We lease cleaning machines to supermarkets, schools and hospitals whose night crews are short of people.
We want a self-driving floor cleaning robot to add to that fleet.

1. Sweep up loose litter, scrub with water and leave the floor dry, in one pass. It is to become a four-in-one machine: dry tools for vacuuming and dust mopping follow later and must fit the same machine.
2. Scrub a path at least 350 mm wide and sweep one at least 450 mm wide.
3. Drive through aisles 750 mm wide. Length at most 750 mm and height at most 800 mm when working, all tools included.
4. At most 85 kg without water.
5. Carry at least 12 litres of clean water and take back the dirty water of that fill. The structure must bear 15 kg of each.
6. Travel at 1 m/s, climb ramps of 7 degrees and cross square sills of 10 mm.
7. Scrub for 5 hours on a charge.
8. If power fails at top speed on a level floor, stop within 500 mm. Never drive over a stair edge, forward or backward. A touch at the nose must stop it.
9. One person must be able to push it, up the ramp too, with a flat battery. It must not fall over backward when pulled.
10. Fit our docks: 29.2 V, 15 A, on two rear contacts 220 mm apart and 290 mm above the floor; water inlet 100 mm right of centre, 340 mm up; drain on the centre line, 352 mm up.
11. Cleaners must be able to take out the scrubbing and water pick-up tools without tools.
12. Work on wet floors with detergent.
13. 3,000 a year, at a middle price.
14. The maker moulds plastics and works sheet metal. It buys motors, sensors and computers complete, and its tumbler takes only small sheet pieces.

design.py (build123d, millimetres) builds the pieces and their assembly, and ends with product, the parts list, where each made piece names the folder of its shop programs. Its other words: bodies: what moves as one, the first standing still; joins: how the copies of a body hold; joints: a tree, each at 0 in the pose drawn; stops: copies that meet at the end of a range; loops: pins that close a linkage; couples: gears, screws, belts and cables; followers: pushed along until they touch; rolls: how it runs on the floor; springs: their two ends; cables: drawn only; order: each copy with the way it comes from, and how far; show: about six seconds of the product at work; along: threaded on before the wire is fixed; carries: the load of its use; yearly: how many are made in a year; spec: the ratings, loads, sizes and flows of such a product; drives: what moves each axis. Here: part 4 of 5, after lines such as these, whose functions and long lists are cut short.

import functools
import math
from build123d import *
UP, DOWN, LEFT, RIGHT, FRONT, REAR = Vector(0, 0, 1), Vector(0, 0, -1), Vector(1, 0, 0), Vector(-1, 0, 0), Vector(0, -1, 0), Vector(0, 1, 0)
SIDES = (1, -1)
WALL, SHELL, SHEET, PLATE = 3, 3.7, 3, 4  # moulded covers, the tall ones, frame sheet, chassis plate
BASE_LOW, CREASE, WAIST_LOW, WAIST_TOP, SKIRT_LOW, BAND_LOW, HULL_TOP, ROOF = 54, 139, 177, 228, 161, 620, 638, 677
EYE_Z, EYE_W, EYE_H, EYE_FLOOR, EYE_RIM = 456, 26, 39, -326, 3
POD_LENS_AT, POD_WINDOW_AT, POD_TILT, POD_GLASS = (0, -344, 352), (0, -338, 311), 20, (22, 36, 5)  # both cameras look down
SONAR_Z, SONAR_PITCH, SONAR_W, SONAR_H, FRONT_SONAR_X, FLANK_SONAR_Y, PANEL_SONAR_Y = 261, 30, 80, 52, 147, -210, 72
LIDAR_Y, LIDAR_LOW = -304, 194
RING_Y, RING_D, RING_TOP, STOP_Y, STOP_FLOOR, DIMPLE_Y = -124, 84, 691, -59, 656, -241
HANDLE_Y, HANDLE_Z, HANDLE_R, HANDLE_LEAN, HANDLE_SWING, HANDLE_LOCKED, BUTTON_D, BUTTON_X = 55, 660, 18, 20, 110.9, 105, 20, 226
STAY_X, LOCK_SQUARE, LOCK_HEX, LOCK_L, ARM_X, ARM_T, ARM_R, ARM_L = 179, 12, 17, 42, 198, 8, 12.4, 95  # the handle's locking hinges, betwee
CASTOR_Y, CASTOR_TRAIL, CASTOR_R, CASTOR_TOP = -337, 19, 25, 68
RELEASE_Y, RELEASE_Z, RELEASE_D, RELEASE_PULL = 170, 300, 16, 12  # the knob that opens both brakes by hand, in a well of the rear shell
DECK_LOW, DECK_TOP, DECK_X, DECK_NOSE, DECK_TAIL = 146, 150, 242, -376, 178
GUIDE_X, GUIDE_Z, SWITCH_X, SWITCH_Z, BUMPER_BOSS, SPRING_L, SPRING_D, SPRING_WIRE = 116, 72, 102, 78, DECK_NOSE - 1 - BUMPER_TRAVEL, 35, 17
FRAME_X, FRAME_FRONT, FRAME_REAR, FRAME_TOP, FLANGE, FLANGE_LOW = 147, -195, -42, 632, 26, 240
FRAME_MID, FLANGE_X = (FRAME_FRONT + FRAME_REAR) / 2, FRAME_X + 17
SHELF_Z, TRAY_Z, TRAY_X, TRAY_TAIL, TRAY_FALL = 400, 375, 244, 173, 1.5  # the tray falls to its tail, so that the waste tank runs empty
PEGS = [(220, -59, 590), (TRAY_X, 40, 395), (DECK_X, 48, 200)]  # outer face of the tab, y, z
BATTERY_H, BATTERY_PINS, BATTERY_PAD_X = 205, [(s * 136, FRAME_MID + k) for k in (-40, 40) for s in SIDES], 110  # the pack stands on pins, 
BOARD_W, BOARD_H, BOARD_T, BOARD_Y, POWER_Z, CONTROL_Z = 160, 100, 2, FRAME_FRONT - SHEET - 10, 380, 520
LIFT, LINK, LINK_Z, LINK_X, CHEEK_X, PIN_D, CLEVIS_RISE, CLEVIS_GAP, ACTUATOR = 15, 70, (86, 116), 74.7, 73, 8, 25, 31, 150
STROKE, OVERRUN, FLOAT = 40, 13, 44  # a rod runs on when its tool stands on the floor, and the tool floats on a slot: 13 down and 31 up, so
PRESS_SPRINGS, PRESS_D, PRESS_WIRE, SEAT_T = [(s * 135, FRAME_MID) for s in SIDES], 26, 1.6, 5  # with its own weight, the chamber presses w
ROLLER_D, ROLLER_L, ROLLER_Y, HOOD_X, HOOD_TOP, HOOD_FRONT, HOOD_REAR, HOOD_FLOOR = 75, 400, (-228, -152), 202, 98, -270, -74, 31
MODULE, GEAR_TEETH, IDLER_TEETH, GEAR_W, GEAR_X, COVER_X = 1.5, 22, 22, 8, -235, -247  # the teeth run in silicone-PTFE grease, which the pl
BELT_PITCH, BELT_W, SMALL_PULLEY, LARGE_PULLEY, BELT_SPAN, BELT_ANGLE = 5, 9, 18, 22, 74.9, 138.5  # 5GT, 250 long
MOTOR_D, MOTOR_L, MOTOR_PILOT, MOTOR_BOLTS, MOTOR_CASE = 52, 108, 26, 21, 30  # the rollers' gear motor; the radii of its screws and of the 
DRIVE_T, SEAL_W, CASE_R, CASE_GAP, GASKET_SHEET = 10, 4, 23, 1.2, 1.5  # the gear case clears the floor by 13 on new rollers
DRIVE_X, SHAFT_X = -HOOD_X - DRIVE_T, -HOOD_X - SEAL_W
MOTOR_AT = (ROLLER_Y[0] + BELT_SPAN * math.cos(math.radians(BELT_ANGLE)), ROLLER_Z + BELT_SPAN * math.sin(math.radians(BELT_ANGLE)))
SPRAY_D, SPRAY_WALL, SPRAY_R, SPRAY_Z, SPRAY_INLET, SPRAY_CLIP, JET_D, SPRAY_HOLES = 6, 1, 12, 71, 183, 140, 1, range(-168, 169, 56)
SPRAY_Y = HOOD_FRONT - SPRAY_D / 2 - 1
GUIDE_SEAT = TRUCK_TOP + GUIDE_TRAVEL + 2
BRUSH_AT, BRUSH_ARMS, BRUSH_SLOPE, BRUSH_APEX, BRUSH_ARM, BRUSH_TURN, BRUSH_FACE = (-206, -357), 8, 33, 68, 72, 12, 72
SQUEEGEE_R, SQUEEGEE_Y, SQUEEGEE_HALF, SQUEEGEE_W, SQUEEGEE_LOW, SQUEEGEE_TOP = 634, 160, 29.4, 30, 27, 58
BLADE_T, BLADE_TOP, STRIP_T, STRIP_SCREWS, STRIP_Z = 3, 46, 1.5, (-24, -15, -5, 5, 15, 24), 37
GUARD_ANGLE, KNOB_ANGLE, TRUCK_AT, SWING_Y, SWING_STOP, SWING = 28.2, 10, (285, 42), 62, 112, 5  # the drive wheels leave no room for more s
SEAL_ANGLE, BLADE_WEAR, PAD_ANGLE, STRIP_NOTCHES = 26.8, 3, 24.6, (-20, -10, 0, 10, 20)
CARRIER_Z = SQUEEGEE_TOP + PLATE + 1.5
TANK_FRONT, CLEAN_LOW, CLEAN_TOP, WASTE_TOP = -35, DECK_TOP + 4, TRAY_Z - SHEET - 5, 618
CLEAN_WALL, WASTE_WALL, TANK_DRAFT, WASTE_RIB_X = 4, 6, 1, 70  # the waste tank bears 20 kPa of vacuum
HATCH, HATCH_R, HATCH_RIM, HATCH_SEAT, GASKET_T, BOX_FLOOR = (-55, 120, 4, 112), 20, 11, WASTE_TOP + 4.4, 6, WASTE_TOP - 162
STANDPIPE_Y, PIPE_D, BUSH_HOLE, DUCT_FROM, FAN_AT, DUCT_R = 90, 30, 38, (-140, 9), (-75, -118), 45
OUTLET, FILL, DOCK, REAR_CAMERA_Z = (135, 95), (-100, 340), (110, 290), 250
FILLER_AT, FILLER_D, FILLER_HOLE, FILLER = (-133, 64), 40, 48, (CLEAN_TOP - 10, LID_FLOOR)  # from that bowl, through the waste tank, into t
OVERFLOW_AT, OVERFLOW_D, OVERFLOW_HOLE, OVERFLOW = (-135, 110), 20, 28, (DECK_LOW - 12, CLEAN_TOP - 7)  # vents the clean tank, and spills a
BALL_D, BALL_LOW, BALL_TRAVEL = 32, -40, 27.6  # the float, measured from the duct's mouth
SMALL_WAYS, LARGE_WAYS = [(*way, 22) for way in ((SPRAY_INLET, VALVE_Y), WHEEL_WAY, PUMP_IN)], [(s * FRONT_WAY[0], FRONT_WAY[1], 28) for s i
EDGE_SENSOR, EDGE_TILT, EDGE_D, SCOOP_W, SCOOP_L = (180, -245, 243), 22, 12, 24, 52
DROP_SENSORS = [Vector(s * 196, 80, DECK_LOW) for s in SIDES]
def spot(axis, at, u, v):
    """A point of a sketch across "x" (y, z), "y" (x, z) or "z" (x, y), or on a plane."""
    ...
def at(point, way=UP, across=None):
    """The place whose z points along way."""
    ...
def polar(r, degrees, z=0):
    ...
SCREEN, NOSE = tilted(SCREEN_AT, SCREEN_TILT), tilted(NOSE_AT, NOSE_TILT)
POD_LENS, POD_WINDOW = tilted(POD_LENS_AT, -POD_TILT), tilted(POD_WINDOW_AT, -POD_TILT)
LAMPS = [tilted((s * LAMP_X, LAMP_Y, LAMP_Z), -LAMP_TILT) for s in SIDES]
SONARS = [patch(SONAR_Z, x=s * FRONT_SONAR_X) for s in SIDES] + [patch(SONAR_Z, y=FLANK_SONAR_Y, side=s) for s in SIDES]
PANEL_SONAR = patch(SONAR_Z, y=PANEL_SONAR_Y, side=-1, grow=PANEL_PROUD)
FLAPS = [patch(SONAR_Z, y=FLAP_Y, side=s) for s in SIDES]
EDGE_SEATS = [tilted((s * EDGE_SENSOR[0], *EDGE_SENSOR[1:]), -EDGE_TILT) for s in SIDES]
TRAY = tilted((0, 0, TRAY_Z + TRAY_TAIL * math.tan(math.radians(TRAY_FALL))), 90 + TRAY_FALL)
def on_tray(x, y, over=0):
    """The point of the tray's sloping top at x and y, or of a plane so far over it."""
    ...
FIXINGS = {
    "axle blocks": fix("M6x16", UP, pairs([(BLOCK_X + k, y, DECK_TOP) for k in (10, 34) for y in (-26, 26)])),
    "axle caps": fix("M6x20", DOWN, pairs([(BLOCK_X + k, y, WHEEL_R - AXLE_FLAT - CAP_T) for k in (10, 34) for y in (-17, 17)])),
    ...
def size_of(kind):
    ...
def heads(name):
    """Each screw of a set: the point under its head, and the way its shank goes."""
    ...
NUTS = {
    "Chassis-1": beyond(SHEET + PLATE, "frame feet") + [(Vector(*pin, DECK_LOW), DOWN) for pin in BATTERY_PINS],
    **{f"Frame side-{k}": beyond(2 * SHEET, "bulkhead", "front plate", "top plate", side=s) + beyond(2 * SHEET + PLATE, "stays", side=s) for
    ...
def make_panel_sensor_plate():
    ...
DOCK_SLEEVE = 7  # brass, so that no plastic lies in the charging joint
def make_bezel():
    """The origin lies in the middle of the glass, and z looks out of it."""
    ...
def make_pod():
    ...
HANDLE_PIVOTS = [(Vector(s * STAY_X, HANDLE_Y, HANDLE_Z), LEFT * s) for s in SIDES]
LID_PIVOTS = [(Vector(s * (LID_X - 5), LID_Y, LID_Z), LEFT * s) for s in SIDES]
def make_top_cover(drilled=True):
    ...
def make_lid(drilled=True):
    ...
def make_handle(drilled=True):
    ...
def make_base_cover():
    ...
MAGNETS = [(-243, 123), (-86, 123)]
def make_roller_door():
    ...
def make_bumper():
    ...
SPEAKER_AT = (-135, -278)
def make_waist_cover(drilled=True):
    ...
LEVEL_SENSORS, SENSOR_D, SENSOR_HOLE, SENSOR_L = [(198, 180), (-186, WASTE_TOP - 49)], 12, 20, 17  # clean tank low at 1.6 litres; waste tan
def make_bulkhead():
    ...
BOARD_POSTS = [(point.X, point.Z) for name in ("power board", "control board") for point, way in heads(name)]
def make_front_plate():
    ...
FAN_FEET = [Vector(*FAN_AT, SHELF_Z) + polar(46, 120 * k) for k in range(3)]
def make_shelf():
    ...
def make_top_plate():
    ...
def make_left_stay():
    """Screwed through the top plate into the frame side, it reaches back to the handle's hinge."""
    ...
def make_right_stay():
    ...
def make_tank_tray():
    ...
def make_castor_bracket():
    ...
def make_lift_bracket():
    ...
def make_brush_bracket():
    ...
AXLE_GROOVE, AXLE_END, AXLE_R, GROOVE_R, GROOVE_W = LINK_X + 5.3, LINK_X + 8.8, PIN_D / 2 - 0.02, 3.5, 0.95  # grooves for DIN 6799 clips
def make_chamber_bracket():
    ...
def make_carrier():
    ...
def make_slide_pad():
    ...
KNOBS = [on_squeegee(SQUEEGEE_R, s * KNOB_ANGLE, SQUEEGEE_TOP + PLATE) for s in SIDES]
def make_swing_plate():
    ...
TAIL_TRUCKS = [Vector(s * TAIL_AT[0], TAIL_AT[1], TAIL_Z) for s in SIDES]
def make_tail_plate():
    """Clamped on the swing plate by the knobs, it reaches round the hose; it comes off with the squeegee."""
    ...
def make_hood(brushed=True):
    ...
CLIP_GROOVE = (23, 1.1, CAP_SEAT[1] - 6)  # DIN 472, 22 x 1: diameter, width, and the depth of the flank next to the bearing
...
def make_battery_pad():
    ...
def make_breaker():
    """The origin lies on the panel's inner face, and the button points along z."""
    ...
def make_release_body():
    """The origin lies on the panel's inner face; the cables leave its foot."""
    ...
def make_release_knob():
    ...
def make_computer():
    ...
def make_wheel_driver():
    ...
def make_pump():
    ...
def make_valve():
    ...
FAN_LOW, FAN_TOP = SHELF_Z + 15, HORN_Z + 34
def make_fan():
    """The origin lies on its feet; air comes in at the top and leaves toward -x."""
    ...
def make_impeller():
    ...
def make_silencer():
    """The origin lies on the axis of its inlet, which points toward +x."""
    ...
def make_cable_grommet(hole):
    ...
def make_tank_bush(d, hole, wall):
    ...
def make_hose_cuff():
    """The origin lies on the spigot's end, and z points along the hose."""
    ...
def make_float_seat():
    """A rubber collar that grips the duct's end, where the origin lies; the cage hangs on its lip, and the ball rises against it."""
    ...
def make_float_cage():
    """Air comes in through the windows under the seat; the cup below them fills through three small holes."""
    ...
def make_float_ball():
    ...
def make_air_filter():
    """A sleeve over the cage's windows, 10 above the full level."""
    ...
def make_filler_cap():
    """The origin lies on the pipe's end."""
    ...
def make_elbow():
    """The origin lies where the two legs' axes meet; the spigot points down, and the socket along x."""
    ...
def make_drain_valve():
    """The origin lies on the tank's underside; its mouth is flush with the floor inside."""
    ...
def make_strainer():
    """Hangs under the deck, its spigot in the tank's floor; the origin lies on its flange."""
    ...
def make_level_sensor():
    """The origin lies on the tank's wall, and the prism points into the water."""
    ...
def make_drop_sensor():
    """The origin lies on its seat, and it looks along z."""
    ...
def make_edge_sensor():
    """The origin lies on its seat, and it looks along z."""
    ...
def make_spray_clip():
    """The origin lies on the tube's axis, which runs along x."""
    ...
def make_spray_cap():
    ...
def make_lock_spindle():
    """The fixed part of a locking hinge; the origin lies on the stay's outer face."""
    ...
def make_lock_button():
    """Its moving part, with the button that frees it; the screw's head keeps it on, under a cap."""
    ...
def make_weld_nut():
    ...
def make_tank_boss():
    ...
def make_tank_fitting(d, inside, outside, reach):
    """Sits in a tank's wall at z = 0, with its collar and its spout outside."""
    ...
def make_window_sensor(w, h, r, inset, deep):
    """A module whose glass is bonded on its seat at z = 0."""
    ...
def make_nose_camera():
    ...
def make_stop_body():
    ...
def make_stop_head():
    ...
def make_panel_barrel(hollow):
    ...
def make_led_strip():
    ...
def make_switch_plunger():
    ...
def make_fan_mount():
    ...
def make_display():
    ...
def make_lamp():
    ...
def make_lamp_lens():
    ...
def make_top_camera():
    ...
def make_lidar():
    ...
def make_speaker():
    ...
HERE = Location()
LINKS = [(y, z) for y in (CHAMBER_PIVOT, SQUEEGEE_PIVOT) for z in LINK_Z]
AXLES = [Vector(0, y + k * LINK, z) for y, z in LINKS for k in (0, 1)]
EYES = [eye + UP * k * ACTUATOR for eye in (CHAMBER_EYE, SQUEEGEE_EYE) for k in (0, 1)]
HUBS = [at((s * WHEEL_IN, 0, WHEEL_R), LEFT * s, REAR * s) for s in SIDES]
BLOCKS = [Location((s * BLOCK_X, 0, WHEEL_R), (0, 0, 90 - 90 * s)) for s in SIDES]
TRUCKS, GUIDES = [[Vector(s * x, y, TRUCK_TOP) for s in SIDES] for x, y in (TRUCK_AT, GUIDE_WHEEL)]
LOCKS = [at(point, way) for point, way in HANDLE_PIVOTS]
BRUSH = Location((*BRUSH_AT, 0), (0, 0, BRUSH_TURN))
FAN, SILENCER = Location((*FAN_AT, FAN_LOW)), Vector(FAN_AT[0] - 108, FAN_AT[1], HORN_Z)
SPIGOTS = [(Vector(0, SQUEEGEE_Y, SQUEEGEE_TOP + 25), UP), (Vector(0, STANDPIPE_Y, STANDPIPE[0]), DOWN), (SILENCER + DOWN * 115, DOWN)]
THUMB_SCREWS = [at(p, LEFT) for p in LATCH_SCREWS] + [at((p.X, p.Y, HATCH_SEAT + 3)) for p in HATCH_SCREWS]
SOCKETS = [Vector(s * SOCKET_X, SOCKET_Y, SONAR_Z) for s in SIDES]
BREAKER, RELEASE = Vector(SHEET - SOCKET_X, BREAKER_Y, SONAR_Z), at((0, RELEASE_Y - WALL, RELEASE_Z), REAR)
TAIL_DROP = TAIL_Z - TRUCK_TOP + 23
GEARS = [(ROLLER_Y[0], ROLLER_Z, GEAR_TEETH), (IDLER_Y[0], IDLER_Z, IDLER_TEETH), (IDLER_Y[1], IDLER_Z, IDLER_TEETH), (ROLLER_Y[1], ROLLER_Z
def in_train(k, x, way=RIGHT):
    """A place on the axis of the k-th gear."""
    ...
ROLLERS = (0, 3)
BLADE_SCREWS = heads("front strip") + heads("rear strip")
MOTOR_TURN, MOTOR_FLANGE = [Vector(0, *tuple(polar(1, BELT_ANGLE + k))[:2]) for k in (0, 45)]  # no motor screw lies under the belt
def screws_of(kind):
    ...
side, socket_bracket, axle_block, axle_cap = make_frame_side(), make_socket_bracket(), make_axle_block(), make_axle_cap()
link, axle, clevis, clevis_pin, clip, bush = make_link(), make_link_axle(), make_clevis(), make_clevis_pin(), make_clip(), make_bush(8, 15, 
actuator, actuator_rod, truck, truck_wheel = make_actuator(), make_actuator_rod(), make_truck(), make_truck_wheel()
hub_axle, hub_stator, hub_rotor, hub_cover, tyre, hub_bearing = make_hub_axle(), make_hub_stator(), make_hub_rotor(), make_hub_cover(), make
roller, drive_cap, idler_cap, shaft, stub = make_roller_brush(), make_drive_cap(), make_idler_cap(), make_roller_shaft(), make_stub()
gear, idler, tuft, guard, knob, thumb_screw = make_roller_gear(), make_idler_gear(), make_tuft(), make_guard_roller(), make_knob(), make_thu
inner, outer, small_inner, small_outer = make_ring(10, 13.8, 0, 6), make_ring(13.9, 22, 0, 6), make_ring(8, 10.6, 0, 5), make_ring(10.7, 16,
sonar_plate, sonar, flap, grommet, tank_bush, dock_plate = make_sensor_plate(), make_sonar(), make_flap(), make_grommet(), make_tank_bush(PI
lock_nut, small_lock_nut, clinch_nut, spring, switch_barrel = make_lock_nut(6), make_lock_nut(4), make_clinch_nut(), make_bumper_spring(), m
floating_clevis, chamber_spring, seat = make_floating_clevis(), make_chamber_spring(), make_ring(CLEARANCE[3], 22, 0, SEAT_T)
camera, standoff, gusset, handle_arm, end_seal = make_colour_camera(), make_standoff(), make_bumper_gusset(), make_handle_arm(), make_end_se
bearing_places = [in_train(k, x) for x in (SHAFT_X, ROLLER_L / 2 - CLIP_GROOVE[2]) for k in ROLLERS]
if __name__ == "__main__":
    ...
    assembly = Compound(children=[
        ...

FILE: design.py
        SCREEN.location * make_bezel(),  # Bezel-1
        HERE * make_pod(),  # Camera pod-1
        HERE * make_top_cover(),  # Top cover-1
        HERE * make_lid(),  # Lid-1
        HERE * make_handle(),  # Handle-1
        HERE * make_base_cover(),  # Base cover-1
        HERE * make_roller_door(),  # Roller door-1
        HERE * make_waist_cover(),  # Waist cover-1
        HERE * make_bumper(),  # Bumper-1
        *[p.location * sonar_plate for p in SONARS],  # Sensor plate
        PANEL_SONAR.location * make_panel_sensor_plate(),  # Panel sensor plate-1
        *[p.location * flap for p in FLAPS],  # Flap
        HERE * side,  # Frame side-1
        Location((0, 2 * FRAME_MID, 0), (0, 0, 180)) * side,  # Frame side-2
        HERE * make_bulkhead(),  # Bulkhead-1
        HERE * make_front_plate(),  # Front plate-1
        HERE * make_shelf(),  # Shelf-1
        HERE * make_top_plate(),  # Top plate-1
        HERE * make_left_stay(),  # Left stay-1
        HERE * make_right_stay(),  # Right stay-1
        HERE * make_tank_tray(),  # Tank tray-1
        HERE * socket_bracket,  # Socket bracket-1
        Location((0, 0, 2 * SONAR_Z), (0, 180, 0)) * socket_bracket,  # Socket bracket-2
        HERE * make_castor_bracket(),  # Castor bracket-1
        HERE * make_lift_bracket(),  # Lift bracket-1
        HERE * make_brush_bracket(),  # Brush bracket-1
        *[p * axle_block for p in BLOCKS],  # Axle block
        *[p * axle_cap for p in BLOCKS],  # Axle cap
        *[p * hub_axle for p in HUBS],  # Hub axle
        *[p * hub_stator for p in HUBS],  # Hub stator
        *[p * make_hub_brake() for p in HUBS],  # Hub brake
        *[p * hub_rotor for p in HUBS],  # Hub rotor
        *[p * hub_cover for p in HUBS],  # Hub cover
        *[p * tyre for p in HUBS],  # Tyre
        *[p * Pos(0, 0, z) * hub_bearing for p in HUBS for z in (2, 42)],  # Hub bearing
        Location((0, CASTOR_Y, 0)) * make_castor_plate(),  # Castor plate-1
        Location((0, CASTOR_Y, 0)) * make_castor_fork(),  # Castor fork-1
        at((0, CASTOR_Y + CASTOR_TRAIL, CASTOR_R), LEFT) * make_castor_wheels(),  # Castor wheels-1
        *[at((s * GUIDE_X, DECK_NOSE - 1, GUIDE_Z), REAR) * make_bush(6, 12, 10, 0.6) for s in SIDES],  # Guide bush
        *[at((s * GUIDE_X, DECK_NOSE + PLATE, GUIDE_Z), REAR) * make_ring(8.2, 12, 0, 5) for s in SIDES],  # Guide spacer
        *[at((s * GUIDE_X, BUMPER_BOSS, GUIDE_Z), REAR) * make_shoulder_screw(6, 16, 5) for s in SIDES],  # Guide screw
        *[at((s * GUIDE_X, BUMPER_BOSS, GUIDE_Z), REAR) * make_ring(5, 6.4, -8, 0) for s in SIDES],  # Insert M5
        *[at((s * GUIDE_X, DECK_NOSE, GUIDE_Z), FRONT) * spring for s in SIDES],  # Bumper spring
        *[at((s * SWITCH_X, DECK_NOSE + PLATE, SWITCH_Z), REAR) * switch_barrel for s in SIDES],  # Bumper switch
        *[at((s * SWITCH_X, DECK_NOSE + PLATE, SWITCH_Z), REAR) * make_switch_plunger() for s in SIDES],  # Switch plunger
        *[Location((0, y, z)) * link for y, z in LINKS],  # Link
        *[at(p, LEFT) * axle for p in AXLES],  # Link axle
        *[at(p + LEFT * s * (LINK_X - 1), LEFT * s) * bush for p in AXLES for s in SIDES],  # Link bush
        *[at(p + LEFT * s * (AXLE_GROOVE + 0.02), LEFT * s, DOWN) * clip for p in AXLES for s in SIDES],  # Axle clip
        *[at(p, way) * clevis for p, way in zip(EYES[1::2], (FRONT, REAR))],  # Clevis
        *[Location(p) * floating_clevis for p in EYES[::2]],  # Floating clevis
        *[at(p, LEFT) * clevis_pin for p in EYES],  # Clevis pin
        *[at(p + LEFT * (CLEVIS_GAP / 2 + SHEET + 0.22), LEFT, UP) * clip for p in EYES],  # Pin clip
        *[Location(p) * actuator for p in EYES[1::2]],  # Actuator
        *[Location(p) * actuator_rod for p in EYES[1::2]],  # Actuator rod
        HERE * make_chamber_bracket(),  # Chamber bracket-1
        HERE * make_hood(),  # Hood-1
        *[Location((x, y, HOOD_TOP)) * chamber_spring for x, y in PRESS_SPRINGS],  # Chamber spring
        *[at(point, way) * seat for point, way in heads("upper seats") + heads("lower seats")],  # Spring seat
        HERE * make_drive_plate(),  # Drive plate-1
        HERE * make_gear_cover(),  # Gear cover-1
        HERE * make_cover_gasket(),  # Cover gasket-1
        HERE * make_latch_plate(),  # Latch plate-1
        HERE * make_skirt(),  # Skirt-1
        HERE * make_skirt_strip(),  # Skirt strip-1
        HERE * make_trash_box(),  # Trash box-1
        HERE * make_trash_mesh(),  # Trash mesh-1
        HERE * make_spray_bar(),  # Spray bar-1
        *[Location((s * SPRAY_CLIP, SPRAY_Y, SPRAY_Z)) * make_spray_clip() for s in SIDES],  # Spray clip
        at(SPRAY_PATH[0], RIGHT) * make_spray_cap(),  # Spray cap-1
        *[p * thumb_screw for p in THUMB_SCREWS],  # Thumb screw
        *[in_train(k, 0) * roller for k in ROLLERS],  # Roller brush
        *[in_train(k, -ROLLER_L / 2) * drive_cap for k in ROLLERS],  # Drive cap
        *[in_train(k, ROLLER_L / 2, LEFT) * idler_cap for k in ROLLERS],  # Idler cap
        *[in_train(k, SHAFT_X) * shaft for k in ROLLERS],  # Roller shaft
        *[in_train(k, -HOOD_X) * make_ring(11.7, 22, 0, SEAL_W - 0.2) for k in ROLLERS],  # Shaft seal
        *[in_train(k, HOOD_X, LEFT) * stub for k in ROLLERS],  # Stub
        *[in_train(k, SHAFT_X - z) * at((-9, 0, 0), LEFT) * disc(3, 0, 18) for k in ROLLERS for z in SHAFT_PINS],  # Cross pin
        *[p * inner for p in bearing_places],  # Inner ring 6900
        *[p * outer for p in bearing_places],  # Outer ring 6900
        *[in_train(k, ROLLER_L / 2 - CLIP_GROOVE[2], LEFT) * make_circlip() for k in ROLLERS],  # Circlip
        *[in_train(k, COVER_X) * small_inner for k in ROLLERS],  # Inner ring 688
        *[in_train(k, COVER_X) * small_outer for k in ROLLERS],  # Outer ring 688
        *[in_train(k, GEAR_X) * gear for k in ROLLERS],  # Roller gear
        *[in_train(k, GEAR_X) * idler for k in (1, 2)],  # Idler gear
        *[in_train(k, GEAR_X) * make_ring(6.04, IDLER_BUSH[0] + 0.04, GEAR_W + IDLER_HUB - IDLER_BUSH[1], GEAR_W + IDLER_HUB) for k in (1, 2)],  # Idler bush
        *[in_train(k, DRIVE_X) * make_ring(6.2, 15, 0, 18) for k in (1, 2)],  # Idler spacer
        *[in_train(k, -HOOD_X - 0.3) * disc(6, 0, 50) for k in (1, 2)],  # Idler pin
        at((-HOOD_X, *MOTOR_AT), RIGHT, MOTOR_FLANGE) * gear_motor(MOTOR_D, MOTOR_L, MOTOR_PILOT, 10, MOTOR_BOLTS, 4),  # Roller motor-1
        *[at(point, way) * make_ring(4.3, 9, 0, 0.8) for point, way in heads("roller motor")],  # Motor washer
        at((-HOOD_X, *MOTOR_AT), RIGHT, MOTOR_TURN) * make_motor_shaft(),  # Roller motor shaft-1
        at((DRIVE_X - 1, *MOTOR_AT), RIGHT, MOTOR_TURN) * make_pulley(SMALL_PULLEY, 2),  # Motor pulley-1
        in_train(0, DRIVE_X - 1) * make_pulley(LARGE_PULLEY, 0),  # Roller pulley-1
        *[at((SHAFT_X - FLAT_Z, *axis), way) * Pos(0, 0, FLAT_R + 6) * disc(4, -6, 0) for axis, way in ((GEARS[0][:2], REAR), (MOTOR_AT, MOTOR_TURN))],  # Set screw M4
        HERE * make_belt(),  # Belt-1
        *[Location(p) * truck for p in TRUCKS],  # Wheel fork
        *[at(p + DOWN * 23, LEFT) * truck_wheel for p in TRUCKS],  # Small wheel
        *[Location(p + UP * 4) * lock_nut for p in TRUCKS + TAIL_TRUCKS],  # Fork nut

        *[Location((p.X, p.Y, GUIDE_SEAT)) * make_guide_sleeve() for p in GUIDES],  # Guide sleeve
        *[Location(p) * make_guide_fork() for p in GUIDES],  # Guide fork
        *[at(p + DOWN * 23, LEFT) * truck_wheel for p in GUIDES],  # Guide wheel
        *[Location((p.X, p.Y, GUIDE_SEAT + SHEET)) * make_nut(10, 16, 5) for p in GUIDES],  # Guide nut
        at((*BRUSH_AT, BRUSH_FACE), DOWN) * gear_motor(36, 56, 20, 8),  # Brush motor-1
        at((*BRUSH_AT, BRUSH_FACE), DOWN, polar(1, BRUSH_TURN)) * make_brush_shaft(),  # Brush motor shaft-1
        BRUSH * make_brush_hub(),  # Brush hub-1
        *[BRUSH * at(start + way * BRUSH_ARM, way) * tuft for start, way in map(arm, range(BRUSH_ARMS))],  # Tuft
        HERE * make_carrier(),  # Carrier-1
        HERE * make_slide_pad(),  # Slide pad-1
        HERE * make_swing_plate(),  # Swing plate-1
        *[at((0, y, CARRIER_Z), DOWN) * make_shoulder_screw(8, 6, 6) for y in (SWING_Y, SWING_STOP)],  # Swing screw
        *[Location((0, y, CARRIER_Z + SHEET)) * lock_nut for y in (SWING_Y, SWING_STOP)],  # Swing nut
        HERE * make_squeegee_body(),  # Squeegee body-1
        HERE * make_front_blade(),  # Front blade-1
        HERE * make_rear_blade(),  # Rear blade-1
        HERE * make_front_strip(),  # Front strip-1
        HERE * make_rear_strip(),  # Rear strip-1
        *[Location((p.X, p.Y, SQUEEGEE_TOP)) * make_ring(6, 8, -10, 0) for p in GUARDS + KNOBS],  # Insert M6
        *[Location(p + UP * 0.15) * guard for p in GUARDS],  # Guard roller
        *[Location(p) * make_shoulder_screw(8, 20, 6) for p in GUARDS],  # Guard screw
        *[at(point + way * (STRIP_T + BLADE_T + 0.1), -way) * make_ring(4, BLADE_INSERT, -4, 0) for point, way in BLADE_SCREWS],  # Blade insert
        *[across(s * SEAL_ANGLE).location * end_seal for s in SIDES],  # End seal
        HERE * make_tail_plate(),  # Tail plate-1
        *[Location(p) * make_truck(TAIL_DROP) for p in TAIL_TRUCKS],  # Tail fork
        *[at(p + DOWN * TAIL_DROP, LEFT) * truck_wheel for p in TAIL_TRUCKS],  # Tail wheel
        *[Location(p + UP * PLATE, (0, 0, 90)) * knob for p in KNOBS],  # Knob
        HERE * make_tank_mat(),  # Tank mat-1
        HERE * make_clean_tank(),  # Clean tank-1
        Rot(-TRAY_FALL, 0, 0) * make_waste_tank(),  # Waste tank-1
        HERE * make_hatch_gasket(),  # Hatch gasket-1
        HERE * make_filter_box(),  # Filter box-1
        HERE * make_filter_mesh(),  # Filter mesh-1
        HERE * make_hatch_cover(),  # Hatch cover-1
        *[Location(p) * make_tank_boss() for p in HATCH_SCREWS],  # Tank boss
        Location((0, STANDPIPE_Y, 0)) * make_standpipe(),  # Standpipe-1
        HERE * make_fan_duct(),  # Fan duct-1
        at(ELBOW, UP, DUCT_WAY) * make_elbow(),  # Duct elbow-1
        *[p * tank_bush for p in (at(on_tray(0, STANDPIPE_Y), -TRAY.z_dir), Location((*DUCT_FROM, WASTE_TOP)), Location((*FAN_AT, FAN_TOP)))],  # Tank bush
        Location(INTAKE) * make_float_cage(),  # Float cage-1
        Location(INTAKE) * make_float_seat(),  # Float seat-1
        Location(INTAKE + UP * BALL_LOW) * make_float_ball(),  # Float ball-1
        Location(INTAKE) * make_air_filter(),  # Air filter-1
        Location((*FILLER_AT, 0)) * make_filler_pipe(),  # Filler pipe-1
        *[at(point, way) * make_tank_bush(FILLER_D, FILLER_HOLE, WASTE_WALL) for point, way in FILLER_SEALS],  # Filler seal
        Location((*FILLER_AT, FILLER[1])) * make_filler_cap(),  # Filler cap-1
        Location((*OVERFLOW_AT, 0)) * make_overflow_pipe(),  # Overflow pipe-1
        at((*OVERFLOW_AT, CLEAN_LOW), DOWN) * make_tank_bush(OVERFLOW_D, OVERFLOW_HOLE, CLEAN_WALL),  # Overflow seal-1
        *[at(point, -way) * disc(10, -5, 0) for sheet, point, way in TANK_PADS],  # Tank pad
        *[at(point, REAR) * disc(10, -3, 0) for point in THIN_PADS],  # Thin tank pad
        *[at(point, way) * make_hose_cuff() for point, way in SPIGOTS],  # Hose cuff
        at(OUTLET_AT, DOWN) * make_tank_bush(STRAINER_D, STRAINER_HOLE, CLEAN_WALL),  # Strainer seal-1
        Location((*OUTLET, DECK_LOW)) * make_strainer(),  # Strainer-1
        at(FILL_AT, REAR) * make_tank_fitting(18, 12, 24, 16),  # Fill coupling-1
        at(DRAIN_AT, TRAY.z_dir) * make_drain_valve(),  # Drain valve-1
        *[p.location * make_tank_bush(SENSOR_D, SENSOR_HOLE, WASTE_WALL) for p in SENSOR_SEATS],  # Sensor seal
        *[p.location * make_level_sensor() for p in SENSOR_SEATS],  # Level sensor
        *[at(point, DOWN, LEFT) * make_drop_sensor() for point in DROP_SENSORS],  # Drop sensor
        *[p.location * make_edge_sensor() for p in EDGE_SEATS],  # Edge sensor
        *[at(spot(p, -WALL, 0, 0), -p.z_dir) * make_nut(EDGE_D, 18, 6) for p in EDGE_SEATS] + [at(BREAKER + RIGHT * SHEET, RIGHT) * make_nut(12, 18, 6)],  # Nut M12
        HERE * make_pump(),  # Pump-1
        HERE * make_valve(),  # Water valve-1
        FAN * make_fan(),  # Fan-1
        FAN * make_impeller(),  # Impeller-1
        *[Location(p) * make_fan_mount() for p in FAN_FEET],  # Fan mount
        *[at(p + DOWN * SHEET, DOWN) * lock_nut for p in FAN_FEET],  # Mount nut
        Location(SILENCER) * make_silencer(),  # Silencer-1
        Location((0, FRAME_MID, DECK_TOP)) * make_battery(),  # Battery-1
        *[Location((*pin, DECK_TOP)) * make_battery_pin() for pin in BATTERY_PINS],  # Battery pin
        *[Location((s * BATTERY_PAD_X, FRAME_MID, SHELF_Z - SHEET)) * make_battery_pad() for s in SIDES],  # Battery pad
        at(BREAKER, RIGHT) * make_breaker(),  # Breaker-1
        RELEASE * make_release_body(),  # Brake release-1
        RELEASE * built([disc(8, -23.9, 11.5), disc(6, 11.5, 19)]),  # Release rod-1
        RELEASE * make_release_knob(),  # Release knob-1
        RELEASE * Pos(0, 0, WALL) * make_nut(RELEASE_D, 24, 8),  # Release nut-1
        HERE * make_computer(),  # Computer-1
        HERE * make_wheel_driver(),  # Wheel driver-1
        at((0, BOARD_Y, POWER_Z), FRONT) * make_power_board(),  # Power board-1
        at((0, BOARD_Y, CONTROL_Z), FRONT) * make_control_board(),  # Control board-1
        *[at((x, FRAME_FRONT - SHEET, z), FRONT) * standoff for x, z in BOARD_POSTS],  # Standoff
        SCREEN.location * make_display(),  # Display-1
        *[p.location * make_lamp() for p in LAMPS],  # Lamp
        *[p.location * make_lamp_lens() for p in LAMPS],  # Lamp lens
        at((0, EYE_FLOOR, EYE_Z), FRONT) * make_window_sensor(EYE_W, EYE_H, 5, 5.6, 16),  # Face camera-1
        POD_WINDOW.location * make_window_sensor(*POD_GLASS, 5.6, 22),  # Depth camera-1
        POD_LENS.location * camera,  # Colour camera-1
        at((0, 193, REAR_CAMERA_Z), REAR) * camera,  # Colour camera-2
        HERE * make_nose_camera(),  # Nose camera-1
        Location((0, RING_Y, RING_TOP - 1)) * make_top_camera(),  # Top camera-1
        Location((0, LIDAR_Y, WAIST_TOP + WALL)) * make_lidar(),  # Lidar-1
        *[p.location * sonar for p in SONARS + [PANEL_SONAR]],  # Ultrasonic pair
        Location((*SPEAKER_AT, WAIST_TOP + WALL)) * make_speaker(),  # Speaker-1
        HERE * make_led_strip(),  # Light strip-1
        Location((0, STOP_Y, STOP_FLOOR)) * make_stop_body(),  # Stop button-1
        Location((0, STOP_Y, STOP_FLOOR)) * make_stop_head(),  # Stop head-1
        at((0, STOP_Y, STOP_FLOOR - WALL), DOWN) * make_ring(22, 29, 0, 6),  # Stop nut-1
        at(SOCKETS[0], LEFT) * make_panel_barrel(block(2, 9, -10, 5)),  # Key switch-1
        at(SOCKETS[1], RIGHT) * make_panel_barrel(make_ring(6, 15, -8, 5)),  # Charging socket-1
        *[at(p - LEFT * s * SHEET, RIGHT * s) * make_nut(20, 24, 4) for p, s in zip(SOCKETS, SIDES)],  # Panel nut
        *[at((s * DOCK[0], 182, DOCK[1]), REAR) * dock_plate for s in SIDES],  # Dock plate
        *[at(point + way * 2, way) * make_ring(4.3, DOCK_SLEEVE, 0, WALL) for point, way in heads("dock plates")],  # Dock sleeve
        *[at(point + way * (2 + WALL), way) * make_ring(4.3, 9, 0, 0.8) for point, way in heads("dock plates")],  # Dock terminal
        *[at(point + way * (2.8 + WALL), way) * small_lock_nut for point, way in heads("dock plates")],  # Dock nut
        *[at((s * x, y, z), LEFT * s) * grommet for s in SIDES for x, y, z in PEGS],  # Grommet
        *[Location((x, y, DECK_LOW)) * make_cable_grommet(d) for x, y, d in SMALL_WAYS],  # Cable grommet
        *[Location((x, y, DECK_LOW)) * make_cable_grommet(d) for x, y, d in LARGE_WAYS],  # Large cable grommet
        *[at((DECK_X, y, z), LEFT) * disc(12, 0, 3) for y, z in MAGNETS],  # Magnet
        *[at((x, HANDLE_Y, HANDLE_Z), LEFT) * handle_arm for x in (ARM_X, -ARM_X - ARM_T)],  # Handle arm
        *[p * make_lock_spindle() for p in LOCKS],  # Lock spindle
        *[p * make_lock_button() for p in LOCKS],  # Lock button
        *[p * Pos(0, 0, BUTTON_X - STAY_X) * disc(11.15, -1.4, 0) for p in LOCKS],  # Button cap
        *[p * Pos(0, 0, LOCK_L) * make_screw("M6x50") for p in LOCKS],  # Handle screw
        *[at(p - way * PLATE, -way) * make_weld_nut() for p, way in HANDLE_PIVOTS],  # Handle nut
        *[at(p, way) * disc(6, 0, 30) for p, way in LID_PIVOTS],  # Lid pin
        *[at(point, way) * clinch_nut for places in NUTS.values() for point, way in places],  # Clinch nut
        *screws_of("M3x5"),  # Screw M3x5
        *screws_of("M3x6"),  # Screw M3x6
        *screws_of("M3x8"),  # Screw M3x8
        *screws_of("M3x10"),  # Screw M3x10
        *screws_of("M4x8"),  # Screw M4x8
        *screws_of("M4x12"),  # Screw M4x12
        *screws_of("M4x16"),  # Screw M4x16
        *screws_of("M4x35"),  # Screw M4x35
        *screws_of("M4x45"),  # Screw M4x45
        *screws_of("M5x8"),  # Screw M5x8
        *screws_of("M5x10"),  # Screw M5x10
        *screws_of("M5x12"),  # Screw M5x12
        *screws_of("M5x16"),  # Screw M5x16
        *screws_of("M6x16"),  # Screw M6x16
        *screws_of("M6x20"),  # Screw M6x20
        *screws_of("ST2.9x9.5"),  # Screw ST2.9x9.5
        *screws_of("ST3.5x13"),  # Screw ST3.5x13
        *screws_of("ST3.5x25"),  # Screw ST3.5x25
    ])


# ---------------------------------------------------------------- the product


def n(piece, *numbers):
    return [f"{piece}-{k}" for k in numbers or (1,)]


def one(*pieces, k=1):
    return [f"{piece}-{k}" for piece in pieces]


def screw_names(name):
    kind, before = FIXINGS[name][0], 0
    for other, (size, places, body) in FIXINGS.items():
        if other == name:
            return n(f"Screw {kind}", *range(before + 1, before + len(places) + 1))
        before += len(places) * (size == kind)


def put(copies, way=None, travel=60, **more):
    return {"put": copies, **({"from": way, "travel": travel} if way is not None else {}), **more}


def drive_in(*names):
    """Steps that drive these sets of screws, those of one direction together."""
    steps = {}
    for name in names:
        for copy, (point, way) in zip(screw_names(name), heads(name)):
            steps.setdefault((name, *(round(-v, 6) for v in way)), []).append(copy)
    return [put(copies, key[1:], size_of(FIXINGS[key[0]][0])[1] + 2) for key, copies in steps.items()]


def nut_names(sheet):
    before = sum(len(NUTS[other]) for other in list(NUTS)[: list(NUTS).index(sheet)])
    return n("Clinch nut", *range(before + 1, before + len(NUTS[sheet]) + 1))


def with_nuts(piece, k=1):
    """Steps that begin with a sheet and press its nuts in."""
    sheet, steps = f"{piece}-{k}", {}
    for copy, (point, way) in zip(nut_names(sheet), NUTS[sheet]):
        steps.setdefault(tuple(round(v) for v in way), []).append(copy)
    return [put([sheet])] + [put(copies, way, 3) for way, copies in steps.items()]


def group(name, steps, way, travel):
    return [{"group": name, "steps": steps}, put([f"@{name}"], way, travel)]


def made(name, material, finish, **more):
    return {name: {"folder": name.lower().replace(" ", "_"), "material": material, "finish": finish, **more}}


def unit(bought, **parts):
    """A bought unit: for each of its parts the material, finish, grams and threads."""
    return {name.replace("_", " "): {"bought": bought, "material": p[0], "finish": p[1], "grams": p[2], **({"threads": list(p[3:])} if p[3:] else {})} for name, p in parts.items()}


def thread(male, d, pitch, start, end):
    return {"male": male, "d": d, "pitch": pitch, "from": Vector(start), "to": Vector(end)}


WHITE, LIME, SLATE, BLACK, GREY, RED = "#e9ecf1 plastic", "#a6e61c plastic", "#2e3140 plastic", "#141416 plastic", "#b4bac8 plastic", "#b5302c rubber"
BRUSH_THREADS, ROLLER_THREADS = [[thread(False, d, pitch, polar(r, 45 + 90 * k), polar(r, 45 + 90 * k, -d - 4)) for k in range(4)] for r, d, pitch in ((14, 3, 0.5), (MOTOR_BOLTS, 4, 0.7))]
MADE = [
    ("PC-ABS", WHITE, ["Front shell", "Rear shell", "Base cover", "Roller door", "Waist cover", "Sensor plate"]),
    ("PC-ABS", LIME, ["Left panel", "Right panel", "Panel sensor plate"]),
    ("PC-ABS", SLATE, ["Top cover", "Lid", "Handle", "Camera pod"]),
    ("PC-ABS", "#23252e plastic", ["Bezel"]),
    ("PC-ABS", GREY, ["Bumper"]),
    ("PC", "#bcd8f5 plastic", ["Light band"]),
    ("PC", "clear", ["Hatch cover"]),
    ("TPE", WHITE, ["Flap"]),
    ("mild steel S235", "dark grey paint", ["Frame side", "Bulkhead", "Front plate", "Shelf", "Top plate", "Tank tray", "Bumper gusset"]),
    ("structural steel S355", "dark grey paint", ["Chassis", "Deck rib"]),  # all S355 sheet is S355MC, which bends to one thickness
    ("mild steel S235", "zinc steel", ["Socket bracket", "Brush bracket", "Link", "Clevis", "Floating clevis", "Chamber bracket", "Carrier", "Swing plate"]),
    ("mild steel S235", "black paint", ["Tail plate"]),
    ("structural steel S355", "zinc steel", ["Castor bracket", "Lift bracket", "Axle cap", "Left stay", "Right stay", "Handle arm"]),
    ("stainless steel 304", "stainless steel", ["Hood", "Latch plate", "Skirt strip", "Fan duct", "Spray bar"]),
    ("stainless steel 304", "#2e3140 paint", ["Front strip", "Rear strip"]),
    ("stainless steel 304", "stainless steel", ["Bumper spring", "Chamber spring"]),
    ("stainless steel 303", "stainless steel", ["Link axle", "Roller shaft", "Stub"]),
    ("aluminium 6063-T6", "aluminium", ["Axle block"]),
    ("aluminium 6061-T6", "aluminium", ["Drive plate"]),
    ("PBT-GF30", SLATE, ["Gear cover"]),
    ("PA6-GF30", SLATE, ["Squeegee body"]),
    ("PA6", SLATE, ["Guard roller", "Idler gear"]),
    ("TPU", SLATE, ["Brush hub"]),
    ("acetal (POM)", "white plastic", ["Roller gear", "Slide pad"]),
    ("PP-GF30", "grey plastic", ["Drive cap", "Idler cap"]),
    ("PP", "grey plastic", ["Trash box", "Filter box", "Trash mesh", "Filter mesh"]),
    ("HDPE", "#dfe8ea plastic", ["Clean tank", "Waste tank"]),
    ("PVC", "grey plastic", ["Standpipe", "Filler pipe", "Overflow pipe"]),
    ("rubber NR", RED, ["Front blade", "Rear blade", "End seal"]),
    ("rubber NBR", "black rubber", ["Cover gasket"]),
    ("rubber EPDM", "black rubber", ["Skirt", "Tank mat"]),
    ("foam", "black rubber", ["Hatch gasket"]),
    ("brass C260", "nickel", ["Dock plate"]),
    ("FR4", "green", ["Power board", "Control board"]),
]
PIECES = {
    **{key: value for material, finish, names in MADE for name in names for key, value in made(name, material, finish).items()},
    **{f"Screw {kind}": {"bought": f"TAPPING {kind[2:]}" if kind[0] == "S" else f"ISO7380 {kind}", "finish": "stainless steel"} for kind, places, body in FIXINGS.values()},  # machine screws come with a locking patch
    **{name: {"bought": size} for name, size in {
        "Axle clip": "DIN6799 7", "Pin clip": "DIN6799 7", "Cross pin": "ISO2338 3x18", "Idler pin": "ISO2338 6x50",
        "Clinch nut": "CLINCH M5", "Motor washer": "ISO7089 M4", "Handle screw": "ISO7380 M6x50", "Guide nut": "ISO4035 M10x1", "Tank pad": "FOOT 10x5", "Thin tank pad": "FOOT 10x3",
        "Inner ring 688": "BEARING 688", "Outer ring 688": "BEARING 688",
        "Set screw M4": "ISO4026 M4x6", "Fork nut": "ISO7040 M6", "Swing nut": "ISO7040 M6", "Mount nut": "ISO7040 M6",
        "Nut M12": "ISO4035 M12x1", "Release nut": "ISO4035 M16x1.5", "Dock nut": "ISO10511 M4", "Blade insert": "INSERT M4x4", "Magnet": "MAGNET 12x3"}.items()},
    **unit("brushless hub motor wheel 140 mm, 24 V 150 W, 6 N m, 15 N m peak, with Hall sensors, encoder, sealed bearings and a spring-applied 8 N m brake (24 V 6 W, released by a Bowden cable through the axle)",
           Hub_brake=("steel and copper", "black steel", 330),
           Hub_axle=("steel", "steel", 190), Hub_stator=("steel and copper", "copper", 1250), Hub_rotor=("aluminium and magnets", "#7d7f84 paint", 950),
           Hub_cover=("aluminium", "#a9abb0 paint", 280), Tyre=("polyurethane", "#55565a rubber", 210), Hub_bearing=("steel", "steel", 39)),
    **unit("twin-wheel ball-bearing plate castor 50 mm, 80 kg", Castor_plate=("steel", "black steel", 190), Castor_fork=("steel", "black steel", 120), Castor_wheels=("polyurethane", "black rubber", 95)),
    **unit("fixed stem castor 32 mm, M6 x 14, 15 kg", Wheel_fork=("steel", "#2e3140 paint", 30, thread(True, 6, 1, (0, 0, 0), (0, 0, 14))), Small_wheel=("polyurethane", "#3c3c3e rubber", 13)),
    **unit("fixed stem castor 32 mm, 47 high, M6 x 14, 30 kg", Tail_fork=("steel", "black paint", 36, thread(True, 6, 1, (0, 0, 0), (0, 0, 14))), Tail_wheel=("polyurethane", "black rubber", 13)),
    **unit(f"pull-and-twist-lock control for two Bowden cables, {RELEASE_PULL} mm at 120 N, M16 neck, with a switch, 1 NC, 24 V 3 A",
           Brake_release=("zinc", "black paint", 110, thread(True, RELEASE_D, 1.5, (0, 0, 0), (0, 0, 11.5))), Release_rod=("stainless steel", "stainless steel", 16, thread(True, 6, 1, (0, 0, 11.5), (0, 0, 19)))),
    **unit("T-knob 32, bush M6", Release_knob=("PA6 and brass", "#e0a020 plastic", 6, thread(False, 6, 1, (0, 0, 11.5), (0, 0, 20)))),
    **unit("sprung guide castor 32 mm, keyed plunger with 8 mm of travel at 3 N, sleeve M10 x 1", Guide_sleeve=("stainless steel", "stainless steel", 7, thread(True, 10, 1, (0, 0, 0), (0, 0, 11))),
           Guide_fork=("steel", "#2e3140 paint", 32), Guide_wheel=("polyurethane", "#3c3c3e rubber", 13)),
    **unit("stainless ball bearing S6900-2RS, 10 x 22 x 6, two contact seals", Inner_ring_6900=("stainless steel", "stainless steel", 3), Outer_ring_6900=("stainless steel", "stainless steel", 7)),
    **unit("radial shaft seal 12 x 22 x 4, double lip", Shaft_seal=("rubber NBR", "black rubber", 2)),
    **unit("bore circlip DIN 472 22 x 1, groove 23 x 1.1", Circlip=("stainless spring steel", "stainless steel", 1)),
    **unit("oil-filled sintered bronze bush 6 x 10 x 16", Idler_bush=("sintered bronze", "bronze", 5)),
    **unit("nylon spacer 15 x 6.2 x 18", Idler_spacer=("PA6", "white plastic", 3)),  # wider than the bush, so that it keeps the gear in mesh too
    **unit("P-clip for 6 mm tube, M3", Spray_clip=("stainless steel", "stainless steel", 2)),
    **unit("push-on end cap for 6 mm tube", Spray_cap=("rubber EPDM", "black rubber", 0.5)),
    **unit(f"push-button locking hinge 20 mm, 40 N m, locks at 0 and {HANDLE_LOCKED} degrees", Lock_spindle=("steel", "zinc steel", 45), Lock_button=("steel", "#2e3140 paint", 42)),
    **unit("flanged weld nut M6", Handle_nut=("steel", "zinc steel", 6, thread(False, 6, 1, (0, 0, 0), (0, 0, 5.2)))),
    **unit("push-in screw cap 11", Button_cap=("LDPE", SLATE, 0.1)),
    **unit("brass spacer 7 x 4.3 x 3", Dock_sleeve=("brass", "brass", 0.6)),
    **unit("ring terminal M4 for 4 mm2, tinned", Dock_terminal=("copper", "nickel", 0.4)),
    **unit("electric linear actuator 24 V, 500 N, 10 mm/s, stroke 40, self-locking lead screw, end switches and position feedback",
           Actuator=("aluminium and steel", "aluminium", 430), Actuator_rod=("stainless steel", "chrome", 90)),
    **unit("brushless planetary gear motor 52 mm, 24 V 150 W, 5.18:1, 695 rpm, 1.85 N m, limited to 2.5 N m, sealed, Hall sensors and built-in driver",
           Roller_motor=("steel", "black paint", 1250, *ROLLER_THREADS), Roller_motor_shaft=("steel", "steel", 36)),
    **unit("planetary gear motor 36 mm, 24 V 15 W, 30:1, 150 rpm, 0.5 N m, 1.2 N m peak, sealed", Brush_motor=("steel", "steel", 270, *BRUSH_THREADS),
           Brush_motor_shaft=("steel", "steel", 20, thread(False, 3, 0.5, (0, 0, 20), (0, 0, 12)))),
    **unit("brushless wet bypass suction motor 24 V 250 W, 18000 rpm, 20 kPa, built-in driver", Fan=("PA6-GF30 and steel", BLACK, 1150, *(thread(False, 6, 1, polar(46, 120 * k), polar(46, 120 * k, 12)) for k in range(3))),
           Impeller=("aluminium and steel", "aluminium", 150)),
    **unit("exhaust silencer 50 x 117, foam lined", Silencer=("PP", BLACK, 110)),
    **unit("rubber buffer 20 x 15, two studs M6", Fan_mount=("steel and rubber", "black rubber", 16, thread(True, 6, 1, (0, 0, 0), (0, 0, -12)), thread(True, 6, 1, (0, 0, 15), (0, 0, 25)))),
    **unit(f"timing pulley 5GT, {SMALL_PULLEY} teeth, 9 mm belt, two flanges, bore 10", Motor_pulley=("aluminium 6061", "aluminium", 22, thread(False, 4, 0.7, (5, 0, 16.5), (11, 0, 16.5)))),
    **unit(f"timing pulley 5GT, {LARGE_PULLEY} teeth, 9 mm belt, no flanges, bore 10", Roller_pulley=("aluminium 6061", "aluminium", 32, thread(False, 4, 0.7, (5, 0, 16.5), (11, 0, 16.5)))),
    "Belt": {"bought": "timing belt 5GT, 9 wide, endless, 250 long", "material": "rubber", "finish": "black rubber", "grams": 9, "flexible": True},
    **unit("cylindrical scrubbing brush 75 x 396, nylon tufts on a notched PP tube of 40 bore", Roller_brush=("PP", "#3a3d44 plastic", 380)),
    **unit("nylon bristle tuft, 3.5 at its root", Tuft=("PA6", BLACK, 0.8)),
    **unit("knurled heat-set insert M5 x 8, for a 6.4 hole", Insert_M5=("brass", "brass", 1, thread(False, 5, 0.8, (0, 0, 0), (0, 0, -8)))),
    **unit("knurled heat-set insert M6 x 10, for an 8 hole", Insert_M6=("brass", "brass", 2, thread(False, 6, 1, (0, 0, 0), (0, 0, -10)))),
    **unit("nylon spacer 22 x 3.4 x 5", Spring_seat=("PA6", "white plastic", 2)),
    **unit("knurled pin 6 x 30", Lid_pin=("stainless steel", "stainless steel", 7)),
    **unit("flanged plastic bush 8 x 10 x 5.5", Link_bush=("acetal", "#d8c98a plastic", 0.4)),
    **unit("flanged plastic bush 6.6 x 8 x 10", Guide_bush=("acetal", "#d8c98a plastic", 0.4)),
    **unit("nylon spacer 12 x 8.2 x 5", Guide_spacer=("PA6", "white plastic", 0.3)),  # over the bush's end: the guide screw's head stops on the steel, and doesn't push the bush out
    **unit("grooved clevis pin 8 x 40, hardened, zinc plated", Clevis_pin=("steel", "zinc steel", 17)),
    **unit("shoulder screw 6 x 16, M5", Guide_screw=("stainless steel", "stainless steel", 7, thread(True, 5, 0.8, (0, 0, 0), (0, 0, -9.5)))),
    **unit("shoulder screw 8 x 6, M6", Swing_screw=("stainless steel", "stainless steel", 10, thread(True, 6, 1, (0, 0, 0), (0, 0, -11)))),
    **unit("shoulder screw 8 x 20, M6", Guard_screw=("stainless steel", "black steel", 15, thread(True, 6, 1, (0, 0, 0), (0, 0, -11)))),
    **unit("knurled thumb screw M5 x 10, high", Thumb_screw=("stainless steel", "stainless steel", 15, thread(True, 5, 0.8, (0, 0, 0), (0, 0, -10)))),
    **unit("T-knob 64, stud M6 x 16", Knob=("PA6 and stainless steel", LIME, 24, thread(True, 6, 1, (0, 0, 0), (0, 0, -16)))),
    **unit("hexagon standoff M3 x 10, male and female", Standoff=("brass", "brass", 2, thread(True, 3, 0.5, (0, 0, 0), (0, 0, -6)), thread(False, 3, 0.5, (0, 0, 10), (0, 0, 3)))),
    **unit("rubber grommet 12 x 8 x 3", Grommet=("rubber EPDM", "black rubber", 0.7)),
    **unit("rubber cable grommet for a 22 mm hole", Cable_grommet=("rubber EPDM", "black rubber", 0.9)),

    **unit("rubber cable grommet for a 28 mm hole", Large_cable_grommet=("rubber EPDM", "black rubber", 1.2)),
    **unit("tank pipe seal for 30 mm pipe, hole 38", Tank_bush=("rubber EPDM", "black rubber", 6)),
    **unit("tank pipe seal for 14 mm pipe, hole 22", Strainer_seal=("rubber EPDM", "black rubber", 2)),
    **unit("cuff for wire-spiral stretch hose, on a 30 mm spigot, with its worm-drive clip, tightened by a wing screw", Hose_cuff=("rubber EPDM", "grey rubber", 22)),
    **unit("float shut-off for 30 mm pipe, cage with a 32 mm ball and a push-on rubber seat", Float_cage=("PP", "white plastic", 18), Float_seat=("rubber EPDM", "black rubber", 7), Float_ball=("PP", "white plastic", 5)),
    **unit("filter sleeve 66 x 48 x 25, 60 ppi foam", Air_filter=("foam", "#2d5aa6 rubber", 1.2)),
    **unit("tank pipe seal for 40 mm pipe, hole 48", Filler_seal=("rubber EPDM", "black rubber", 8)),
    **unit("tank pipe seal for 20 mm pipe, hole 28", Overflow_seal=("rubber EPDM", "black rubber", 3)),
    **unit("push-fit elbow for 30 mm pipe, spigot and socket with a ring seal", Duct_elbow=("PP", "grey plastic", 16)),
    **unit("plug with a grip, for 40 mm pipe", Filler_cap=("rubber EPDM", "#2d5aa6 rubber", 12)),
    **unit("spin-weld tank boss with a blind brass insert M5", Tank_boss=("HDPE", "grey plastic", 4, thread(False, 5, 0.8, (0, 0, HATCH_SEAT - WASTE_TOP), (0, 0, -6)))),
    **unit("water filter with screw-off bowl and mesh cartridge, 14 mm spigot, barb for 6 mm hose", Strainer=("PP", "white plastic", 28)),
    **unit("spin-weld fill coupling with check valve and float shut-off", Fill_coupling=("HDPE", "grey plastic", 16)),
    **unit("spin-weld floor drain, elbow with a poppet valve that the dock or a hose opens", Drain_valve=("HDPE", "grey plastic", 34)),
    **unit("diaphragm pump 24 V 8 W, 0.3 L/min", Pump=("PP and steel", BLACK, 190)),
    **unit("solenoid valve 24 V 4 W, normally closed, 6 mm barbs", Water_valve=("PP and steel", "white plastic", 70)),
    **unit("optical level switch with a 12 mm prism probe, 24 V, NPN", Level_sensor=("PC", "orange plastic", 9)),
    **unit("tank pipe seal for 12 mm pipe, hole 20", Sensor_seal=("rubber EPDM", "black rubber", 2)),
    **unit("optical drop sensor 24 V, NPN, background suppression to 200 mm", Drop_sensor=("ABS", BLACK, 8)),
    **unit("time-of-flight distance switch M12, 24 V, NPN, to 1 m, 10 ms, open without an echo", Edge_sensor=("brass", "nickel", 18, thread(True, EDGE_D, 1, (0, 0, 0), (0, 0, -30)))),
    **unit("plunger limit switch M8, 1 NC, opens after 1 mm, 7.5 mm travel", Bumper_switch=("brass", "nickel", 16, thread(True, 8, 1, (0, 0, 0), (0, 0, -26))), Switch_plunger=("steel", "steel", 2)),
    **unit("lithium iron phosphate battery 25.6 V 50 Ah, with protection board, CAN fuel gauge, thermistor and 40 A fuse", Battery=("steel and cells", "#20242c paint", 12500)),
    **unit("locating pin 8 x 16, stud M5 x 8", Battery_pin=("steel", "zinc steel", 6, thread(True, 5, 0.8, (0, 0, 0), (0, 0, -8)))),
    **unit("self-adhesive block of sponge rubber 24 x 40 x 44", Battery_pad=("rubber EPDM", "black rubber", 22)),
    **unit("push-pull circuit breaker and isolator 32 V 40 A, M12 neck, covered screw terminals", Breaker=("PA6 and copper", BLACK, 65, thread(True, 12, 1, (0, 0, 0), (0, 0, 11)))),
    **unit("embedded computer 12 V 30 W, with 4G, Wi-Fi, CAN and USB", Computer=("aluminium", "black anodised aluminium", 800)),
    **unit("dual servo driver for hub motors 24 V, 15 A, 30 A peak, CAN, two brake outputs", Wheel_driver=("aluminium", "black anodised aluminium", 430)),
    **unit("touch display 10.1 inch with cover glass, 12 V 6 W", Display=("glass", "#101012 plastic", 480)),
    **unit("LED spot lamp 12 V 2 W", Lamp=("aluminium", "#8d8578 paint", 5), Lamp_lens=("acrylic", "#e8ddcf plastic", 1)),
    **unit("USB camera module with glass 26 x 39, 5 V", Face_camera=("glass", BLACK, 18)),
    **unit("USB depth camera module with glass 22 x 36, 5 V", Depth_camera=("glass", BLACK, 30)),
    **unit("USB colour camera, barrel 13 mm, 5 V", Colour_camera=("glass", "#3a3a48 plastic", 9)),
    **unit("USB stereo depth camera with glass 82 x 20, 5 V", Nose_camera=("glass", "#3a3a3c plastic", 60)),
    **unit("USB fisheye camera with glass 62, 5 V", Top_camera=("glass", BLACK, 35)),
    **unit("2D lidar 12 V 3 W, 270 degrees", Lidar=("PC", "#25222f plastic", 150, *(thread(False, 3, 0.5, (s * 31, 0, 0), (s * 31, 0, 6)) for s in SIDES))),
    **unit("waterproof twin ultrasonic ranging module 5 V", Ultrasonic_pair=("ABS", "#26272b plastic", 28)),
    **unit("speaker 40 mm, 4 ohm 3 W", Speaker=("steel", "black steel", 28)),
    **unit("addressable RGB light strip 12 V 4 W", Light_strip=("PVC", "white plastic", 10)),
    **unit("latching mushroom stop switch for a 22 mm hole, tall head, 2 NC, 24 V 3 A", Stop_button=("PA6", "#e0a020 plastic", 42, thread(True, 22, 1.5, (0, 0, -0.5), (0, 0, -13))),
           Stop_head=("PA6", "#f0382c plastic", 9)),
    **unit("fixing ring M22 x 1.5", Stop_nut=("PA6", "grey plastic", 4, thread(False, 22, 1.5, (0, 0, 0), (0, 0, 6)))),
    **unit("key switch 20 mm, 24 V 3 A", Key_switch=("zinc", "chrome", 40, thread(True, 20, 1, (0, 0, 0), (0, 0, -14)))),
    **unit("charging socket 20 mm, 2 poles, 20 A", Charging_socket=("zinc", "chrome", 30, thread(True, 20, 1, (0, 0, 0), (0, 0, -14)))),
    **unit("panel nut M20 x 1", Panel_nut=("brass", "nickel", 6, thread(False, 20, 1, (0, 0, 0), (0, 0, 4)))),
}

LINK_BODIES = ["chamber lower link", "chamber upper link", "squeegee lower link", "squeegee upper link"]
SMALL_WHEELS, TAIL_WHEELS, GUIDE_WHEELS = ["left support wheel", "right support wheel"], ["left tail wheel", "right tail wheel"], ["left guide", "right guide"]


def axles(*numbers):
    """These link axles with their clips."""
    return n("Link axle", *numbers) + n("Axle clip", *(2 * k - j for k in numbers for j in (1, 0)))


def roller_parts(k):
    return one("Roller brush", "Drive cap", "Idler cap", "Roller shaft", "Roller gear", "Inner ring 6900", "Inner ring 688", "Circlip", k=k) + n("Cross pin", 2 * k - 1, 2 * k) + n("Outer ring 6900", k + 2)


BODIES = {
    "frame": n("Chassis"),
    **{name: one("Hub rotor", "Hub cover", "Tyre", k=k) + n("Hub bearing", 2 * k - 1, 2 * k) for k, name in enumerate(("left wheel", "right wheel"), 1)},
    "castor": n("Castor fork"),
    "castor wheels": n("Castor wheels"),
    "bumper": n("Bumper") + n("Guide screw", 1, 2) + n("Insert M5", 1, 2),
    "left switch": n("Switch plunger", 1),
    "right switch": n("Switch plunger", 2),
    "side brush": one("Brush hub", "Brush motor shaft") + n("Tuft", *range(1, BRUSH_ARMS + 1)),
    **{name: n("Link", k + 1) + n("Link bush", *range(4 * k + 1, 4 * k + 5)) for k, name in enumerate(LINK_BODIES)},
    "chamber": one("Hood", "Chamber bracket", "Drive plate", "Gear cover", "Latch plate", "Skirt", "Skirt strip", "Trash box", "Trash mesh", "Spray bar", "Spray cap", "Cover gasket", "Roller motor", "Belt", "Floating clevis", "Clevis pin", "Pin clip")
    + [c for k in (1, 2) for c in one("Thumb screw", "Stub", "Outer ring 6900", "Outer ring 688", "Shaft seal", "Idler pin", "Idler spacer", "Spray clip", "Guide sleeve", "Guide nut", k=k)] + n("Inner ring 6900", 3, 4) + axles(2, 4)
    + n("Spring seat", 3, 4) + n("Motor washer", 1, 2, 3, 4) + nut_names("Hood-1") + nut_names("Chamber bracket-1"),
    "chamber actuator": n("Actuator"),
    "chamber rod": n("Actuator rod"),
    "front roller": roller_parts(1) + one("Roller pulley", "Set screw M4"),
    "rear roller": roller_parts(2),
    "front idler": one("Idler gear", "Idler bush"),
    "rear idler": one("Idler gear", "Idler bush", k=2),
    "roller motor": one("Roller motor shaft", "Motor pulley") + n("Set screw M4", 2),
    "carrier": one("Carrier", "Slide pad") + n("Floating clevis", 2) + one("Clevis pin", "Pin clip", k=3) + nut_names("Carrier-1") + n("Swing screw", 1, 2) + n("Swing nut", 1, 2) + axles(6, 8),
    "squeegee actuator": n("Actuator", 2),
    "squeegee rod": n("Actuator rod", 2),
    "squeegee": one("Swing plate", "Tail plate", "Squeegee body", "Front blade", "Rear blade", "Front strip", "Rear strip", "Hose cuff") + n("Blade insert", *range(1, len(BLADE_SCREWS) + 1)) + n("End seal", 1, 2)
    + n("Insert M6", 1, 2, 3, 4) + n("Guard screw", 1, 2) + n("Knob", 1, 2) + n("Wheel fork", 1, 2) + n("Tail fork", 1, 2) + n("Fork nut", 1, 2, 3, 4),
    **{name: n("Small wheel", k) for k, name in enumerate(SMALL_WHEELS, 1)},
    **{name: n("Tail wheel", k) for k, name in enumerate(TAIL_WHEELS, 1)},
    **{f"{name} {part}": n(f"Guide {part}", k) for k, name in enumerate(GUIDE_WHEELS, 1) for part in ("fork", "wheel")},
    "float": n("Float ball"),
    "left guard roller": n("Guard roller", 1),
    "right guard roller": n("Guard roller", 2),
    "impeller": n("Impeller"),
    "handle": n("Handle") + n("Handle arm", 1, 2) + n("Lock button", 1, 2) + n("Button cap", 1, 2),
    "lid": n("Lid"),
    "stop button": n("Stop head"),
    "brake release": one("Release rod", "Release knob"),
}
for name, (kind, places, body) in FIXINGS.items():
    BODIES[body] += screw_names(name)


def joint(name, on, moves, point, axis, kind="hinge", **more):
    return {"name": name, "type": kind, "on": on, "moves": moves, "at": Vector(point), "axis": axis, **more}


def lift_joints(tool, moved, k, eye):
    """The parallelogram and the actuator of one lift."""
    lower, upper = LINK_BODIES[2 * k : 2 * k + 2]
    travel = [-LIFT - OVERRUN, STROKE - LIFT - OVERRUN]
    return [joint(lower, "frame", lower, AXLES[4 * k], LEFT, range=[math.degrees(math.asin(t / LINK)) for t in travel]), joint(f"{tool} level", lower, moved, AXLES[4 * k + 1], LEFT), joint(upper, "frame", upper, AXLES[4 * k + 2], LEFT),
            joint(f"{tool} actuator", "frame", f"{tool} actuator", eye + UP * ACTUATOR, LEFT), joint(f"{tool} lift", f"{tool} actuator", f"{tool} rod", eye, UP, "slide", range=travel, holds_by=one("Actuator rod", "Actuator", k=k + 1))]
